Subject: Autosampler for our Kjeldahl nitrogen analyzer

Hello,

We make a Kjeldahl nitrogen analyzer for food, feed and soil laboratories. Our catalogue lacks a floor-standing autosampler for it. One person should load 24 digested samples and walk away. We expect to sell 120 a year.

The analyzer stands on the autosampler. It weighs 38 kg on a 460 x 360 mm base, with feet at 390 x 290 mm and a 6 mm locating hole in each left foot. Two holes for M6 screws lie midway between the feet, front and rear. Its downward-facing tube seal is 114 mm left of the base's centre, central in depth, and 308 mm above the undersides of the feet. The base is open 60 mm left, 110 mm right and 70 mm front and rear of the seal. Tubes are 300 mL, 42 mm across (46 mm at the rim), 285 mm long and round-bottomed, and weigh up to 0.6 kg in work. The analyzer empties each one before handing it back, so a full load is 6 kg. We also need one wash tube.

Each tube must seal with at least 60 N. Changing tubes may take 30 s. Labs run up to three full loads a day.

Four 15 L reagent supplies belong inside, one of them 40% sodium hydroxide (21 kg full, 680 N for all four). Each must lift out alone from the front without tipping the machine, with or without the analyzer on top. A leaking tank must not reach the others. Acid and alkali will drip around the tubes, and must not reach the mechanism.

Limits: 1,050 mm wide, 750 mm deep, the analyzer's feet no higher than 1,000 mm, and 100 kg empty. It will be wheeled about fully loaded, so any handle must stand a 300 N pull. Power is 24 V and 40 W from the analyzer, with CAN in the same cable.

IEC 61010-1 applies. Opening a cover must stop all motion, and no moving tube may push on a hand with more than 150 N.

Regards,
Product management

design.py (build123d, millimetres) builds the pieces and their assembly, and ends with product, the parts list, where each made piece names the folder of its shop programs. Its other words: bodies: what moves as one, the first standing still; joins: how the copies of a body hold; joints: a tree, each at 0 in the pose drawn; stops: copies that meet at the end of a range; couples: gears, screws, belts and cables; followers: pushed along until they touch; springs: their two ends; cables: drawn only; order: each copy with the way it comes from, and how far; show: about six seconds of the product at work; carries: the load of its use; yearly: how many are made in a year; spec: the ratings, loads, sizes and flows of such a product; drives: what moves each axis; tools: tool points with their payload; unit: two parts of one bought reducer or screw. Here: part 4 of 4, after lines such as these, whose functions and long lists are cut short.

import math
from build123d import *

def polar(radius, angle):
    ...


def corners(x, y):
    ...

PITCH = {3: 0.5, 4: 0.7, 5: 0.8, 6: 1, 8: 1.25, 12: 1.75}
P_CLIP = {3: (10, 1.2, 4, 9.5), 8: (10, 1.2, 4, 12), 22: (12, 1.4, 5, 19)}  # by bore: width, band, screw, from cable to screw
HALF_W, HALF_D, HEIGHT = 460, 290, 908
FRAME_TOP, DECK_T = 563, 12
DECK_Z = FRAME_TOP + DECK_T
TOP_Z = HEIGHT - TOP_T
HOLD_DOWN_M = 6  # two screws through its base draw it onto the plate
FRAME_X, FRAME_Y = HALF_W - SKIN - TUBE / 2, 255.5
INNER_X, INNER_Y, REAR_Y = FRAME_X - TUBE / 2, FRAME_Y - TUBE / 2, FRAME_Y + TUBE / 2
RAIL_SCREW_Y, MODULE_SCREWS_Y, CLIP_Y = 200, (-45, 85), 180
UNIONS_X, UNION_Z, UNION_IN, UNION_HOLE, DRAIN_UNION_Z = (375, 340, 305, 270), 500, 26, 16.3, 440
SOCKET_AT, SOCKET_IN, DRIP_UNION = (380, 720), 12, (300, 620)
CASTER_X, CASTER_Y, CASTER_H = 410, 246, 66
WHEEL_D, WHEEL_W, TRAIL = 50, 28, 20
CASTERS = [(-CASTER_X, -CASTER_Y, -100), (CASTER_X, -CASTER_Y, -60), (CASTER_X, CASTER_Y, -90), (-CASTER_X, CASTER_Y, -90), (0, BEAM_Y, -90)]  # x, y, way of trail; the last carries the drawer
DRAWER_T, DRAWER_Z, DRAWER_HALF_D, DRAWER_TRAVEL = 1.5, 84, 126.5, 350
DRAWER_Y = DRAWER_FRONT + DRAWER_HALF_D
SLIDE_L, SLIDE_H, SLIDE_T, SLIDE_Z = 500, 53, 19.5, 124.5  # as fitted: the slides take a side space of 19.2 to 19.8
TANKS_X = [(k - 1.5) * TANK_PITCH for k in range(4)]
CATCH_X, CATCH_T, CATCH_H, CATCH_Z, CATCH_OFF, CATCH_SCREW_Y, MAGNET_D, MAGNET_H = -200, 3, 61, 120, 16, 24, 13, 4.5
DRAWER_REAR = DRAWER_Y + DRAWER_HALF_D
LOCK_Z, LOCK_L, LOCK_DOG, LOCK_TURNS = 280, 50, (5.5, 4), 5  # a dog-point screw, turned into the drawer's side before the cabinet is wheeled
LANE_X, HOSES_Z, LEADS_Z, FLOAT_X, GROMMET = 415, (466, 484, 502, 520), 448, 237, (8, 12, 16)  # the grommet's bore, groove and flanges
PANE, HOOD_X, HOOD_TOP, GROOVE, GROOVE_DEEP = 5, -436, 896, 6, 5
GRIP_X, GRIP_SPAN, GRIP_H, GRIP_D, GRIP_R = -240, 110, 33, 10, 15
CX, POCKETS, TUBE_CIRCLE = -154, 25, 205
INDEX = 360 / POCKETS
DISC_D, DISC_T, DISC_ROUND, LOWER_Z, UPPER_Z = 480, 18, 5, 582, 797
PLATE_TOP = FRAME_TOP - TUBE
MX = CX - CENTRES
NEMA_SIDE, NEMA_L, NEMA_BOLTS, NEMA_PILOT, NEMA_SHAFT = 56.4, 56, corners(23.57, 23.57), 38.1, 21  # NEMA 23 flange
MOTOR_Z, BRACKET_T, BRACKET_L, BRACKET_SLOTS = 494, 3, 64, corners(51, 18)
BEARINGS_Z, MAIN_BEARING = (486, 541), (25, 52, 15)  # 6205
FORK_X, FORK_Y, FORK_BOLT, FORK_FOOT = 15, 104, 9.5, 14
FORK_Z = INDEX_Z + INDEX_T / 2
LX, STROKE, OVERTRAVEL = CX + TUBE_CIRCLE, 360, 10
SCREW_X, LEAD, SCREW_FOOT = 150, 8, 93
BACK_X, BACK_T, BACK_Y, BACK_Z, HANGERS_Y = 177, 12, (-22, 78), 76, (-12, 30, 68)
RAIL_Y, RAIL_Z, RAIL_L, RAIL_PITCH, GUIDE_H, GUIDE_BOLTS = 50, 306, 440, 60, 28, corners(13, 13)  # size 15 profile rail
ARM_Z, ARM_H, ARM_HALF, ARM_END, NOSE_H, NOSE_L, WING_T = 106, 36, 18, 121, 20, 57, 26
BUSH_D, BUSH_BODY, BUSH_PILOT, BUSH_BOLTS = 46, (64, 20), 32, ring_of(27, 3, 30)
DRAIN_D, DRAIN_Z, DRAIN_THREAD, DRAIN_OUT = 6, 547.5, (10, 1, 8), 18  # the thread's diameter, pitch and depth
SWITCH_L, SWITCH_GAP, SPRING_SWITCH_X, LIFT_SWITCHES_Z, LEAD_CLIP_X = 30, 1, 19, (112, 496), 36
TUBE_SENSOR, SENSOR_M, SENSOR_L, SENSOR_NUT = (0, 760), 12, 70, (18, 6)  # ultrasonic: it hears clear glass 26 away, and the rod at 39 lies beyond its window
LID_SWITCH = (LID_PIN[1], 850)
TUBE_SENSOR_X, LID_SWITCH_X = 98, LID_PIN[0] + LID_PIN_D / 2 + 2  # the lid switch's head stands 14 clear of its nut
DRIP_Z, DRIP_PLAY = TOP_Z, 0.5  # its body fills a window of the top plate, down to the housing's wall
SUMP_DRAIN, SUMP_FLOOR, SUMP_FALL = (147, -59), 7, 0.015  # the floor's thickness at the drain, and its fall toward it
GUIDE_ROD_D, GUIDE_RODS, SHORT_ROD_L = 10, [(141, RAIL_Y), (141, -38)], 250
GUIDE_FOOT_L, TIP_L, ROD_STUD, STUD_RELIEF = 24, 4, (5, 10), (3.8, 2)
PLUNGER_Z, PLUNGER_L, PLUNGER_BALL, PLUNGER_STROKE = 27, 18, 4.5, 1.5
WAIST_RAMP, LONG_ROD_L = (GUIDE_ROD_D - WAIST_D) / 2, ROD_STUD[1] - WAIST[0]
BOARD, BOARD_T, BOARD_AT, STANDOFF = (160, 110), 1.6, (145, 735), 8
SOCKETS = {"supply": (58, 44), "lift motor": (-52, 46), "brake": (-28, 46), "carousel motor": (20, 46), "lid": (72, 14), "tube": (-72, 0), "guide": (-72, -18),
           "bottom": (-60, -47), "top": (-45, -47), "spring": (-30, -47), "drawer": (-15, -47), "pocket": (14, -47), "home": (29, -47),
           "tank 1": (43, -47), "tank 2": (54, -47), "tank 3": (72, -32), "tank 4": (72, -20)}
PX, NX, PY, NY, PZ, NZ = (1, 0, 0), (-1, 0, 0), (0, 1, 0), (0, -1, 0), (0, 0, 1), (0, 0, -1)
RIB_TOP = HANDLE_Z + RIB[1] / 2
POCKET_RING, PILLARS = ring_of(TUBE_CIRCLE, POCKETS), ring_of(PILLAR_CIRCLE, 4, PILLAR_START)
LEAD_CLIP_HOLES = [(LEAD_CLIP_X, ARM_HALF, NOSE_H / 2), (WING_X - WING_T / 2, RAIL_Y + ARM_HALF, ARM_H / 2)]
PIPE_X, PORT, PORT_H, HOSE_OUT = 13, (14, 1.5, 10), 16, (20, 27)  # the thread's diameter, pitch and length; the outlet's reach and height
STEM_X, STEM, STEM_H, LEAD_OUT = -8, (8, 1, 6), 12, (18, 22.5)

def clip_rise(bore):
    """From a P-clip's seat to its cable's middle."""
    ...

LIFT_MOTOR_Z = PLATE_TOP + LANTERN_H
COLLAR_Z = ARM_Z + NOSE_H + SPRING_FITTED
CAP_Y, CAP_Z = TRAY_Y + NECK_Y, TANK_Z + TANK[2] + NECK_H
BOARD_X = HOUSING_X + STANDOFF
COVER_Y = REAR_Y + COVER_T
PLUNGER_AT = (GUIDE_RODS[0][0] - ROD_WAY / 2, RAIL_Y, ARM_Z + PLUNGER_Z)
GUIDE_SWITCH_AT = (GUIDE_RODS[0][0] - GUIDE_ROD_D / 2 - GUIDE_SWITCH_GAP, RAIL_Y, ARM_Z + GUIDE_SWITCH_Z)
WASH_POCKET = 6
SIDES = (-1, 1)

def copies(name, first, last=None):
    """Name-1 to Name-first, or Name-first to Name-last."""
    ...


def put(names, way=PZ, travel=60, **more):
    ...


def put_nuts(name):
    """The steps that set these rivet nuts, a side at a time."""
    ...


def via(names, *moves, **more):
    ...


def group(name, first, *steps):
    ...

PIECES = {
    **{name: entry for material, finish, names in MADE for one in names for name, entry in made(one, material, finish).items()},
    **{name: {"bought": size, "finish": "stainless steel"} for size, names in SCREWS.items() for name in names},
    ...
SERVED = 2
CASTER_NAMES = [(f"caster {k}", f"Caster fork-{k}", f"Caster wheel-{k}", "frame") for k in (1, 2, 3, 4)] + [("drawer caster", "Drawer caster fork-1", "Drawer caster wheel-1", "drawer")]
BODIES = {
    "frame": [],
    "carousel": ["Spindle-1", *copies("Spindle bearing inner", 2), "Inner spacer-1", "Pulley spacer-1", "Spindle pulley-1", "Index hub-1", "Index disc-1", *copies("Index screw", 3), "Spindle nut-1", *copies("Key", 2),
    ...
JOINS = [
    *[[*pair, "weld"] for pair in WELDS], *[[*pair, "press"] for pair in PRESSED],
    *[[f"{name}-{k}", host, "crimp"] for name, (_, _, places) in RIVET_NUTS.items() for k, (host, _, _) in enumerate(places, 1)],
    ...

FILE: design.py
JOINTS = [
    {"name": "carousel", "type": "hinge", "on": "frame", "moves": "carousel", "at": [CX, 0, BEARINGS_Z[1]], "axis": list(PZ)},
    {"name": "carousel rotor", "type": "hinge", "on": "frame", "moves": "carousel rotor", "at": [MX, 0, MOTOR_Z], "axis": list(PZ)},
    {"name": "lift", "type": "slide", "on": "frame", "moves": "carriage", "at": [BACK_X, RAIL_Y, ARM_Z + ARM_H / 2], "axis": list(PZ), "range": [0, STROKE]},
    {"name": "lift rotor", "type": "hinge", "on": "frame", "moves": "lift rotor", "at": [SCREW_X, 0, PLATE_TOP], "axis": list(PZ)},
    {"name": "overtravel", "type": "slide", "on": "carriage", "moves": "pusher", "at": [LX, 0, ARM_Z + NOSE_H / 2], "axis": list(PZ), "range": [-OVERTRAVEL, 0], "after": {"lift": STROKE}},
    *[{"name": f"tube {k + 1}", "type": "slide", "on": "carousel", "moves": f"tube {k + 1}", "at": [CX + x, y, UPPER_Z], "axis": list(PZ), "range": [0, STROKE], "comes_out": True}
      for k, (x, y) in enumerate(POCKET_RING[:SERVED])],
    {"name": "guide", "type": "slide", "on": "frame", "moves": "guide", "at": [*GUIDE_RODS[0], TOP_Z], "axis": list(PZ), "range": [0, LONG_ROD_L + GUIDE_FOOT_L], "comes_out": True},  # it rides 220 in work, and pulls out past the plunger for cleaning
    {"name": "plunger ball", "type": "slide", "on": "carriage", "moves": "plunger ball", "at": list(PLUNGER_AT), "axis": list(NX), "range": [0, PLUNGER_STROKE]},
    {"name": "transport lock", "type": "screw", "on": "frame", "moves": "transport lock", "at": [HALF_W, -FRAME_Y, LOCK_Z], "axis": list(NX), "pitch": PITCH[8], "range": [-360 * 32, 360 * LOCK_TURNS], "comes_out": True},
    {"name": "drawer", "type": "slide", "on": "frame", "moves": "drawer", "at": [0, DRAWER_Y, SLIDE_Z], "axis": list(NY), "range": [0, DRAWER_TRAVEL]},
    {"name": "lid", "type": "slide", "on": "frame", "moves": "lid", "at": [GRIP_X, 0, HOOD_TOP], "axis": list(PZ), "range": [0, 100], "loose": True},
    *[joint for (name, _, _, on), (x, y, turn) in zip(CASTER_NAMES, CASTERS) for joint in (
        {"name": f"{name} swivel", "type": "hinge", "on": on, "moves": f"{name} fork", "at": [x, y, CASTER_H], "axis": list(PZ)},
        {"name": f"{name} wheel", "type": "hinge", "on": f"{name} fork", "moves": f"{name} wheel", "at": [x + polar(TRAIL, turn)[0], y + polar(TRAIL, turn)[1], WHEEL_D / 2], "axis": [*polar(1, turn + 90), 0]})],
]

ORDER = [
    {"put": ["Base pan-1"]},
    put(copies("Caster pad", 4), NZ), put(copies("Short upright", 2) + copies("Tall upright", 2)), put("Slide rail-1", PX), put(["Slide rail-2", "Side rail-1"], NX),
    put("Cross rail-1", NY), put("Cross rail-2", PY), put(copies("Side rail", 2, 3)), put(copies("Housing post", 2)), put(copies("Side rail", 4, 5)),
    *put_nuts("Skin nut"), *put_nuts("Rail nut"), *put_nuts("Pan nut"), *put_nuts("Lock nut"),  # once the frame is coated
    *[put([f"Caster head-{k}", f"Caster fork-{k}", f"Caster wheel-{k}"], NZ) for k in (1, 2, 3, 4)], put(copies("Caster nut", 4), PZ, 20),

    group("wall", "Housing wall-1", put(copies("Board standoff", 6), NX, 20), put(["Tube sensor-1", "Lid switch-1"], PX, 40), put(["Sensor nut-1", "Switch nut-6"], NX, 20), put(["Sensor nut-2", "Switch nut-7"], PX, 70),
          put("Control board-1", PX, 30), put(copies("Board screw", 6), PX, 20)),
    put("@wall", NX, 80), put(copies("Wall screw", 2), NX, 20),

    group("spindle", "Spindle housing-1", put(["Spindle bearing outer-1", "Spindle bearing inner-1"], PZ, 90), put(["Outer spacer-1", "Inner spacer-1"], PZ, 80),
          put(["Spindle bearing outer-2", "Spindle bearing inner-2"], PZ, 40), put("Housing circlip-1", PZ, 20), put("Spindle-1", PZ, 130), put("Key-2", PX, 20)),
    group("index wheel", "Spindle pulley-1", put("Index hub-1", PZ, 20), put("Index disc-1", PZ, 20), put(copies("Index screw", 3), PZ, 40)),
    group("belt motor", "Motor bracket-1", put(["Carousel motor-1", "Carousel motor shaft-1"], PZ, 80), put(copies("Carousel motor screw", 4), PZ, 70), put(copies("Carousel motor nut", 4), NZ, 20),
          put("Motor pulley-1", NZ, 30), put("Pulley set screw-1", NY, 20)),
    group("forks", "Fork bracket-1", put(copies("Optical fork", 2), NY, 20), put(copies("Fork screw", 4), NY, 20), put(copies("Fork nut", 4), PY, 20)),
    group("guide", "Lift plate-1", put(["Guide rail-1", "Guide block-1"], NX, 40), put(copies("Rail screw", 2, 7), NX, 30), put("Rail screw-1", NX, 30, aside={"Guide block-1": [0, 0, 100]}),
          put(copies("End switch", 2), PX, 40), put(copies("Switch nut", 2, 3), PX, 30), put("Lead clip-3", PX, 20), put("Lead clip screw-3", PX, 20)),
    group("lantern", "Lantern-1", put(["Fixed bearing outer-2", "Fixed bearing inner-2"], NZ, 30), put(["Fixed bearing outer-1", "Fixed bearing inner-1"], NZ, 20)),
    group("arm", "Carriage-1", put("Carriage bush-1", PZ, 40), put("Spring switch-1", PZ, 40), put("Switch nut-4", PZ, 30), put(["Lead screw-1", "Lead nut-1"], PZ, 70), put(copies("Nut screw", 4), PZ, 30),
          put(["Floating bearing outer-1", "Floating bearing inner-1"], NZ, 20), put("Screw circlip-1", NZ, 10),
          put(["Plunger body-1", "Plunger ball-1"], NX, 30), put("Guide switch-1", NX, 30), put("Switch nut-5", NX, 30), put(copies("Lead clip", 2), PY, 20), put(copies("Lead clip screw", 2), PY, 20)),
    group("foot", "Foot block-1", put("Lower buffer-1", PZ, 20)),
    group("rod", "Push rod-1", put("Rod collar-1", NZ, 80), put("Collar set screw-1", NY, 20)),
    group("bush", "Rod bush-1", put("Wiper-1", PZ, 40), put("Bush O-ring-1", PZ, 15), put("Drain fitting-1", PY, 20)),
    group("drive module", "Drive plate-1", put("Guide bush-1", PZ, 20),
          put("@spindle", PZ, 110), put(copies("Housing screw", 4), PZ, 30), put("Pulley spacer-1", NZ, 50), put("Key-1", PX, 20), put("@index wheel", NZ, 80), put("Spindle nut-1", NZ, 30),
          put("@belt motor", NZ, 40), {"put": ["Belt-1"], "in_place": "wound"},  # slipped over both pulleys with the bracket slid in
          put(copies("Bracket screw", 4), NZ, 20), put("@forks", PY, 50), put(copies("Fork bracket screw", 2), NZ, 20),
          put("@guide", NZ, 30), put(copies("Hanger screw", 3), PZ, 30), put("@lantern", PZ, 30), put(copies("Lantern screw", 4), NZ, 30), put("Upper buffer-1", NZ, 20),
          via("@arm", (0, 0, -60), (-150, 0, 0)), put(copies("Carriage screw", 4), NX, 40), put("Screw sleeve-1", PZ, 70), put("Screw lock nut-1", PZ, 60), put("Coupling-1", PZ, 50), put("Coupling set screw-1", PY, 30),
          put(["Lift motor-1", "Lift motor shaft-1", "Lift brake-1"], PZ, 40), put(copies("Lift motor screw", 4), PZ, 100), put("Coupling set screw-2", PY, 30),
          put("@foot", NZ, 40), put(copies("Foot screw", 2), PX, 30),
          put("Seal spring-1", NY, 40), put("@rod", PZ, 450), put("Stop disc-1", NZ, 20), put("Stop screw-1", NZ, 20),
          put("@bush", PZ, 50), put(copies("Bush screw", 3), PZ, 40), put("Cup-1", PZ, 30), put("Cup screw-1", PZ, 30)),
    via("@drive module", (0, 0, -180), (0, -450, 0)),  # from below, with the frame on trestles
    put(copies("Module screw", 4), PZ, 40), put("Foot plate-1", NZ, 20), put(copies("Foot plate screw", 4) + copies("Foot block screw", 2), NZ, 20),
    put(copies("Loom clip", 2), NZ, 20), put(copies("Loom clip screw", 2), NZ, 20), put("Float clip-1", NY, 20), put("Float clip screw-1", NY, 20),
    group("catch", "Catch bracket-1", put("Catch magnet-1", NY, 20), put("Magnet nut-1", PY, 20), put("Drawer switch-1", PY, 30), put("Switch nut-1", PY, 30)), put("@catch", PZ, 30), put(copies("Catch screw", 2), PZ, 20),

    group("handle", "Handle bar-1", put("Handle post-1", PX, 20), put("Handle post-2", NX, 20), put(copies("Bar screw", 2), NX, 60), put(copies("Bar screw", 3, 4), PX, 60), put(copies("Handle cap", 2), NY, 60)),
    group("stile 1", "Stile-1", put(copies("Stile nut", 3), PY, 15)), group("stile 2", "Stile-2", put(copies("Stile nut", 4, 6), PY, 15)),  # set while the stiles are open behind; masked when the front is coated
    group("front", "Front panel-1", put("@stile 1", PY, 30), put("@stile 2", PY, 30), put("Front rib-1", PY, 30), put("Window strip-1", PY, 30), put("@handle", NY, 20), put(copies("Handle screw", 2), PY, 30)),
    group("tray", "Spill tray-1", put(copies("Tray wall", 5), PZ, 395)),
    group("drawer", "Drawer-1", put("Caster bracket-1", NZ, 20), put("Hose guide-1", PX, 30), put(copies("Grommet", 5), PY, 20), put("Drawer caster nut-1", PZ, 50), put(["Drawer caster head-1", "Drawer caster fork-1", "Drawer caster wheel-1"], NZ, 30),
          put(["Slide channel-1", "Slide runner-1"], PX, 20), put(["Slide channel-2", "Slide runner-2"], NX, 20), put(copies("Runner screw", 3), PX, 20), put(copies("Runner screw", 4, 6), NX, 20),
          put("@front", NY, 20), put(copies("Front screw", 6), PY, 20), put("@tray", PZ, 500), put(copies("Tank", 4), PZ, 500), put(copies("Tank cap", 4), PZ, 400),
          put(copies("Hose coupling", 4) + copies("Float plug", 4), PZ, 20)),
    put("@drawer", NY, 540), put(copies("Channel screw", 3), NX, 40), put(copies("Channel screw", 4, 6), PX, 40),

    group("lower cover", "Lower cover-1", put(copies("Hose union", 5), PY, 40), put("Hose anchor-1", NY, 40), via(copies("Union nut", 5), (0, -30, 0), (0, 0, 40)), put(copies("Grommet", 6, 9), NY, 20)),
    put("@lower cover", PY, 90),
    group("upper cover", "Upper cover-1", put("Supply socket-1", NY, 30), put("Socket nut-1", PY, 30), put("Hose union-6", PY, 40), put("Union nut-6", NY, 30)),
    put("@upper cover", PY, 60), put(copies("Cover screw", 10), PY, 30),
    put("Left panel-1", NX, 50), put(copies("Panel screw", 4), NX, 20), via("Right shell-1", (0, -19, 0), (380, 0, 0)), put(copies("Panel screw", 5, 10), PX, 20),
    put(copies("Wall screw", 3, 4), NX, 20), put("Lock screw-1", PX, 60),

    put("Deck seal-1", NX, 10), via("Deck-1", (0, 0, 60), (-600, 0, 0)), put(copies("Deck screw", 4), PZ, 30), put("V-ring-1", PZ, 50),
    group("hub", "Hub-1", put("Hub dowel-1", PZ, 30)), put("@hub", PZ, 50), put("Hub washer-1", PZ, 20), put("Hub screw-1", PZ, 20),
    group("rack", "Lower disc-1", put([*copies("Pillar", 4), "Column-1"], PZ, 20), put(copies("Pillar screw", 4), NZ, 40), put("Upper disc-1", PZ, 20), put(copies("Pillar screw", 5, 9), PZ, 40)),
    put("@rack", PZ, 340), put(copies("Rack screw", 4), PZ, 250), put(copies("Digestion tube", POCKETS - 1) + ["Wash tube-1"], PZ, 320),
    put(copies("Pane block", 4), NX, 10), put(copies("Block screw", 8), NX, 30), put("Hood wall-1", PZ, 340), put(copies("Pane screw", 2), NY, 30), put(copies("Pane screw", 3, 4), PY, 30),
    group("top", "Top plate-1", put(copies("Analyzer dowel", 2), PZ, 20), put("Drip tray-1", PZ, 30), put(copies("Drip tray screw", 6), PZ, 20), put(copies("Guide wiper", 2), PZ, 20), put("Drain fitting-2", NZ, 20)),
    put("@top", PZ, 50),
    group("tube guide", "Tube guide-1", put(["Long guide rod-1", "Short guide rod-1"], NZ, 20), put(copies("Guide screw", 2), PZ, 30), put("Guide foot-1", NZ, 20)),
    put("@tube guide", PZ, LONG_ROD_L + 40, aside={"Plunger ball-1": [-PLUNGER_STROKE, 0, 0]}),
    put(copies("Top washer", 4), PZ, 20), put(copies("Top screw", 4), PZ, 40),
    group("lid", "Lid-1", put([*copies("Lid stud", 4), "Lid pin-1"], NZ, 20), put([*copies("Lid screw", 4), "Lid pin screw-1"], PZ, 20), put("Lid handle-1", PZ, 20), put(copies("Lid handle screw", 2), NZ, 20)),
    put("@lid", PZ, 80),
]


def run(d, *points, on="frame"):
    """A cable's way through points, its corners rounded to 3.5 diameters."""
    points = [Vector(p) for p in points]
    ways = [(b - a).normalized() for a, b in zip(points, points[1:])]
    stations = [(points[0], ways[0])]
    for p, a, b in zip(points[1:-1], ways, ways[1:]):
        back = 3.5 * d * math.tan(math.radians(a.get_angle(b) / 2))
        stations += [(p - a * back, a), (p + b * back, b)]
    return [[on, [round(v, 2) for v in p], [round(v, 4) for v in way]] for p, way in [*stations, (points[-1], ways[-1])]]


def to_socket(name, x, y):
    """From a riser at x, y in the housing into a socket of the board."""
    at_y, at_z = (a + b for a, b in zip(BOARD_AT, SOCKETS[name]))
    return [*([(x, y, FRAME_TOP), (x, at_y, BOARD_AT[1] - BOARD[1] + 20)] if y != at_y else []), (x, at_y, at_z), (BOARD_X + BOARD_T, at_y, at_z)]


def lead(d, name, *points):
    """From a device in the housing straight to its socket."""
    at = [a + b for a, b in zip(BOARD_AT, SOCKETS[name])]
    return {"d": d, "finish": "black rubber", "through": run(d, *points, (points[-1][0], *at), (BOARD_X + BOARD_T, *at))}


def loom(d, name, place, *points, moving=()):
    """From a device below the deck through the clips and up to its socket; place is the cable's seat in the clips."""
    y, z, x = LOOM_Y + place[0], LOOM_Z + place[1], RISER_X + place[2]
    way = [(px, y if py is None else py, z if pz is None else pz) for px, py, pz in points]
    return {"d": d, "finish": "black rubber", "through": [*moving, *run(d, *way, (x, y, z), *to_socket(name, x, y))]}


def slack_loop(d, x, front, rear, low):
    """Hangs behind the drawer, and is drawn out with it."""
    return run(d, (x, front, UNION_Z), (x, front, low), (x, rear, low), (x, rear, UNION_Z))[1:-1]


# Cables and hoses
LEAD_D, MOTOR_LEAD_D, SUPPLY_D, HOSE_D = 3, 5, 6, 8
LOOM_Y, LOOM_Z, RISER_X = CLIP_Y + P_CLIP[22][3], PLATE_TOP - clip_rise(22), 150
(FLEX_X, FLEX_Y), GUIDE_FLEX = ((LX + x - P_CLIP[3][3], y + clip_rise(3)) for x, y, _ in LEAD_CLIP_HOLES)
LOOP_Y, LOOP_Z, LEAD_LOOP_Y = (15, 170), 140, -10
HOSE_LANE, LEAD_LANE, HOSE_LEVELS = -283.2, -277.4, (465, 473.5, 482, CAP_Z + HOSE_OUT[1])  # the lines lie on one another in the trough
LEAD_TURN = LANE_X - 6  # the floats' leads pass over the cells' corner inside the hoses' bend, and then dip under the hoses
SWITCH_END = LX + ARM_END + SWITCH_GAP + SWITCH_L

# Supply: 24 V, 1.7 A (40 W) from the analyzer by the rear socket, with CAN in the same four-core lead, through a 2.5 A fuse.
#   +24V, 0.2 A: the nine sensors and the relay's coil.
#   VMOT, 24 V 1.4 A, through a relay whose coil lies between the drawer's and the lid's switch, and then a soft-start MOSFET: both drivers and the brake.
#     The robot has no stop button; lifting the lid or pulling the drawer cuts the drives and sets the brake.
#     The contact closes without load, and the controller reads it back: if it stays shut with lid or drawer open, the MOSFET is kept off.
#   +3V3, 0.1 A, from the R-78C converter: STM32F042, CAN transceiver, the drivers' logic, the floats' pull-ups.
# Lift motor and carousel motor: a DRV8434 each, four cores of 0.34 mm2. Brake: a MOSFET with a diode, 0.17 A, two cores.
#   The carousel's has 2 A peak (1.4 A rms) a phase, and holds with it while the lift runs. The lift's travels on 0.54 A peak, or 0.31 N m.
#   Short of that the spring switch stops it at 63 N, and the guide switch when the guide slips at 30 N. The carousel turns only when the guide switch sees the guide home.
#   Over the last 6 of the stroke, where the tube stands at its seal, the top switch lets the lift press the spring in past the spring switch; the current stays at 0.54 A.
# Lid, tube, bottom, top, spring, guide, drawer, pocket and home: an input each, three cores; all are PNP but the lid's. Four float switches: an input each, two cores.
# Four soft polyolefin tubes, 8 x 6, run from the tanks' caps to the rear unions; the analyzer's pumps draw through them. With the floats' leads they lie
#   in the front's trough and along the drawer's side, so that each tank lifts out alone. A fifth drains the rod bush and the basin to the analyzer's waste line, and a sixth the drip tray.
CABLES = [
    lead(SUPPLY_D, "supply", (SOCKET_AT[0], REAR_Y - SOCKET_IN, SOCKET_AT[1]), (SOCKET_AT[0], BOARD_AT[0] + SOCKETS["supply"][0], SOCKET_AT[1])),
    lead(MOTOR_LEAD_D, "lift motor", (SCREW_X + 8, NEMA_SIDE / 2, LIFT_MOTOR_Z + NEMA_L - 8), (SCREW_X + 8, 55, LIFT_MOTOR_Z + NEMA_L - 8), (SCREW_X + 8, 55, 720)),
    lead(LEAD_D, "brake", (SCREW_X + 27, 0, LIFT_MOTOR_Z + NEMA_L + 20), (SCREW_X + 45, 0, LIFT_MOTOR_Z + NEMA_L + 20)),
    lead(LEAD_D, "tube", (TUBE_SENSOR_X + SENSOR_L, *TUBE_SENSOR), (RISER_X + 35, *TUBE_SENSOR)),
    lead(LEAD_D, "lid", (LID_SWITCH_X + SWITCH_L, *LID_SWITCH), (RISER_X, *LID_SWITCH)),
    lead(LEAD_D, "top", (SWITCH_END, 0, LIFT_SWITCHES_Z[1]), (SWITCH_END + 14, 0, LIFT_SWITCHES_Z[1]), (SWITCH_END + 14, 0, FRAME_TOP)),
    lead(LEAD_D, "bottom", (SWITCH_END, 0, LIFT_SWITCHES_Z[0]), (SWITCH_END + 19, 0, LIFT_SWITCHES_Z[0]), (SWITCH_END + 19, 0, RAIL_Z - 140),
         *[(BACK_X + BACK_T + clip_rise(3), 0, RAIL_Z + 40 * s) for s in SIDES], (SWITCH_END + 19, 0, RAIL_Z + 140), (SWITCH_END + 19, 0, FRAME_TOP)),
    loom(MOTOR_LEAD_D, "carousel motor", (5, -4, 30), (MX, NEMA_SIDE / 2, MOTOR_Z + NEMA_L - 6), (MX, None, MOTOR_Z + NEMA_L - 6), (MX + 60, None, None)),
    *[loom(LEAD_D, name, place, (x, FORK_Y - 1.5, FORK_Z - 13), (x, FORK_Y - 1.5, FORK_Z - 35), (x, None, FORK_Z - 35), (x, None, None))
      for name, place, x in (("pocket", (-1, 5, 6), CX + FORK_X), ("home", (4, 5, 12), CX - FORK_X))],
    loom(LEAD_D, "drawer", (-2, -5, 18), (CATCH_X + CATCH_OFF, DRAWER_REAR + SWITCH_GAP + SWITCH_L, CATCH_Z), (CATCH_X + CATCH_OFF, None, CATCH_Z), (CATCH_X + CATCH_OFF, None, None)),
    loom(LEAD_D, "spring", (-6, 0, 0), (FLEX_X, None, RAIL_Z + 60), (FLEX_X, None, None),  # a high-flex lead hangs from the carriage's clip in a loop
         moving=run(LEAD_D, *[(LX + SPRING_SWITCH_X, 0, ARM_Z + SWITCH_L + z) for z in (SWITCH_GAP, 15)],
                    *[(FLEX_X, y, ARM_Z + z) for y, z in ((FLEX_Y, SWITCH_L + 15), (FLEX_Y, -10), (LOOM_Y - 6, -10), (LOOM_Y - 6, 20))], on="carriage")),
    loom(LEAD_D, "guide", (-6, 4, 24), (FLEX_X - 7, None, RAIL_Z + 60), (FLEX_X - 7, None, None),  # a second hangs beside it
         moving=run(LEAD_D, *[(GUIDE_SWITCH_AT[0] - SWITCH_L - x, *GUIDE_SWITCH_AT[1:]) for x in (0, 14)], (GUIDE_SWITCH_AT[0] - SWITCH_L - 14, RAIL_Y, ARM_Z + ARM_H + 12),
                    *[(*GUIDE_FLEX, ARM_Z + z) for z in (ARM_H + 12, -15)], *[(FLEX_X - 7, LOOM_Y - 6, ARM_Z + z) for z in (-15, 20)], on="carriage")),
]
for k, (x, union, level, high, (a, b)) in enumerate(zip(TANKS_X, UNIONS_X, HOSE_LEVELS, HOSES_Z, corners(1.55, 1.55))):  # a and b: a lead's place in the bundle
    port, stem, fall, lead_level = x + PIPE_X, x + STEM_X, high - LANE_X + union, RIB_TOP + 2 + 3.1 * k
    side, front, rear, clipped = FLOAT_X - b, LEAD_LOOP_Y + a, LOOP_Y[1] - a, INNER_Y - clip_rise(8) - a
    stacked = LEADS_Z + 3.1 * (k - 1.5)  # a lead's height once it is below the hoses
    CABLES += [
        {"d": HOSE_D, "finish": "#d8d8d0 rubber", "through": [
            *run(HOSE_D, (port, CAP_Y - HOSE_OUT[0], HOSE_LEVELS[-1]), (port, HOSE_LANE, HOSE_LEVELS[-1]), *([(port + 70, HOSE_LANE, level)] if k < 3 else []), (LANE_X, HOSE_LANE, level),
                 (LANE_X, DRAWER_Y, high), (LANE_X, LOOP_Y[0], high), (union, LOOP_Y[0], fall), (union, LOOP_Y[0], fall - 20), on="drawer"),
            *slack_loop(HOSE_D, union, *LOOP_Y, LOOP_Z), *run(HOSE_D, (union, LOOP_Y[1], UNION_Z - 40), (union, LOOP_Y[1], UNION_Z), (union, COVER_Y - UNION_IN, UNION_Z))]},
        {"d": LEAD_D, "finish": "black rubber", "through": [
            *run(LEAD_D, (stem, CAP_Y - LEAD_OUT[0], CAP_Z + LEAD_OUT[1]), (stem, LEAD_LANE, CAP_Z + LEAD_OUT[1]), (stem, LEAD_LANE, lead_level), (LEAD_TURN - 23, LEAD_LANE, lead_level), (LEAD_TURN, LEAD_LANE + 23, lead_level),
                 (LEAD_TURN, -180, stacked), (LANE_X + a, -100, LEADS_Z + b), (LANE_X + a, front, LEADS_Z + b), (side, front, LEADS_Z - 50 + b), (side, front, LEADS_Z - 70), on="drawer"),
            *slack_loop(LEAD_D, side, front, rear, LOOP_Z + a), *run(LEAD_D, (side, rear, UNION_Z - 130), (side, rear, UNION_Z - 100), (side, clipped, UNION_Z), *to_socket(f"tank {k + 1}", side, clipped))]},
    ]
DRAIN_HOSES = [  # both fall all the way
    [(LX, BUSH_BODY[0] / 2 + DRAIN_OUT, DRAIN_Z), (LX, LOOP_Y[1], DRAIN_Z - 2), (LX, LOOP_Y[1], DRAIN_UNION_Z + 2), (LX, COVER_Y - UNION_IN, DRAIN_UNION_Z)],
    [(*SUMP_DRAIN, DRIP_Z - DRAIN_OUT), (*SUMP_DRAIN, DRIP_Z - 55), *[(DRIP_UNION[0], SUMP_DRAIN[1], z) for z in (DRIP_Z - 65, DRIP_UNION[1] + 8)], (DRIP_UNION[0], COVER_Y - UNION_IN, DRIP_UNION[1])]]
CABLES += [{"d": HOSE_D, "finish": "#d8d8d0 rubber", "through": run(HOSE_D, *way)} for way in DRAIN_HOSES]

product = {
    "name": "Carousel autosampler for a Kjeldahl nitrogen analyzer",
    "yearly": 120,
    "pieces": PIECES,
    "bodies": BODIES,
    "joins": JOINS,
    "joints": JOINTS,
    "stops": [{"joint": "overtravel", "at": 0, "between": ["Stop disc-1", "Carriage-1"]}, {"joint": "overtravel", "at": -OVERTRAVEL, "between": ["Push rod-1", "Carriage-1"]},
              {"joint": "drawer", "at": 0, "between": ["Drawer-1", "Catch magnet-1"]}, {"joint": "drawer", "at": DRAWER_TRAVEL, "between": ["Slide runner-1", "Slide channel-1"]},
              {"joint": "guide", "at": 0, "between": ["Tube guide-1", "Drip tray-1"]}, {"joint": "transport lock", "at": 360 * LOCK_TURNS, "between": ["Lock screw-1", "Drawer-1"]}],

    "couples": [{"follows": "carousel rotor", "drive": "carousel", "between": ["Motor pulley-1", "Spindle pulley-1"], "belt": "Belt-1"},
                {"follows": "lift rotor", "drive": "lift", "ratio": -360 / LEAD, "between": ["Lead screw-1", "Lead nut-1"], "unit": True}],
    "followers": [*[{"joint": f"tube {k}", "between": [f"Digestion tube-{k}", "Cup-1", "Push rod-1"], "toward": -1} for k in range(1, SERVED + 1)],
                  {"joint": "guide", "between": ["Long guide rod-1", "Plunger ball-1"], "toward": -1}],
    "springs": [{"copy": "Seal spring-1", "from": ["carriage", [LX, 0, ARM_Z + NOSE_H]], "to": ["pusher", [LX, 0, COLLAR_Z]]}],
    # The carousel's stepper works at half of its 1.2 N m, through the 6 to 1 belt; the lift's at the 0.31 N m that its driver allows over the whole stroke, through the 8 mm lead.
    # The lift slows to 10 mm/s and presses the spring in by 6: 80 N in the spring, 68 at the seal, and 100 in the nut.
    "drives": [{"joint": "carousel", "by": ["Carousel motor-1", "Carousel motor shaft-1"], "rated": 3.6, "peak": 6, "speed": 30, "brake": False},
               {"joint": "lift", "by": ["Lift motor-1", "Lift motor shaft-1"], "rated": 120, "peak": 160, "speed": 40, "brake": True}],
    "tools": [{"on": "Cup-1", "at": [LX, 0, DECK_Z], "payload_kg": 0.6}, {"on": "Lower disc-1", "at": [CX, 0, LOWER_Z + DISC_T], "payload_kg": 6}],
    "carries": [{"on": ["Top plate-1"], "newtons": 380}, {"on": ["Spill tray-1"], "newtons": 680}, {"on": ["Tank-2"], "newtons": 210}],  # the analyzer; four full tanks; 15 L of 40% NaOH
    "cables": CABLES,
    "order": ORDER,
    "show": [{"move": {"lift": STROKE}, "seconds": 1.4}, {"move": {"lift": 0}, "seconds": 1.1}, {"move": {"carousel": -INDEX}, "seconds": 0.6}, {"move": {"lift": STROKE}, "seconds": 1.4},
             {"move": {"lift": 0}, "seconds": 1.1}, {"move": {"carousel": -WASH_POCKET * INDEX}, "seconds": 1.4}, {"move": {"drawer": 250}, "seconds": 1}, {"move": {"drawer": 0}, "seconds": 0.8}],
    "spec": {"size": [2 * HALF_W, 625, None], "grams": 80000, "volts": 24, "watts": 40,
             "mates": [["Top plate-1", f"M{HOLD_DOWN_M}"]], "loads": [{"on": "Cup-1", "newtons": 150, "way": list(NZ)}]},
}
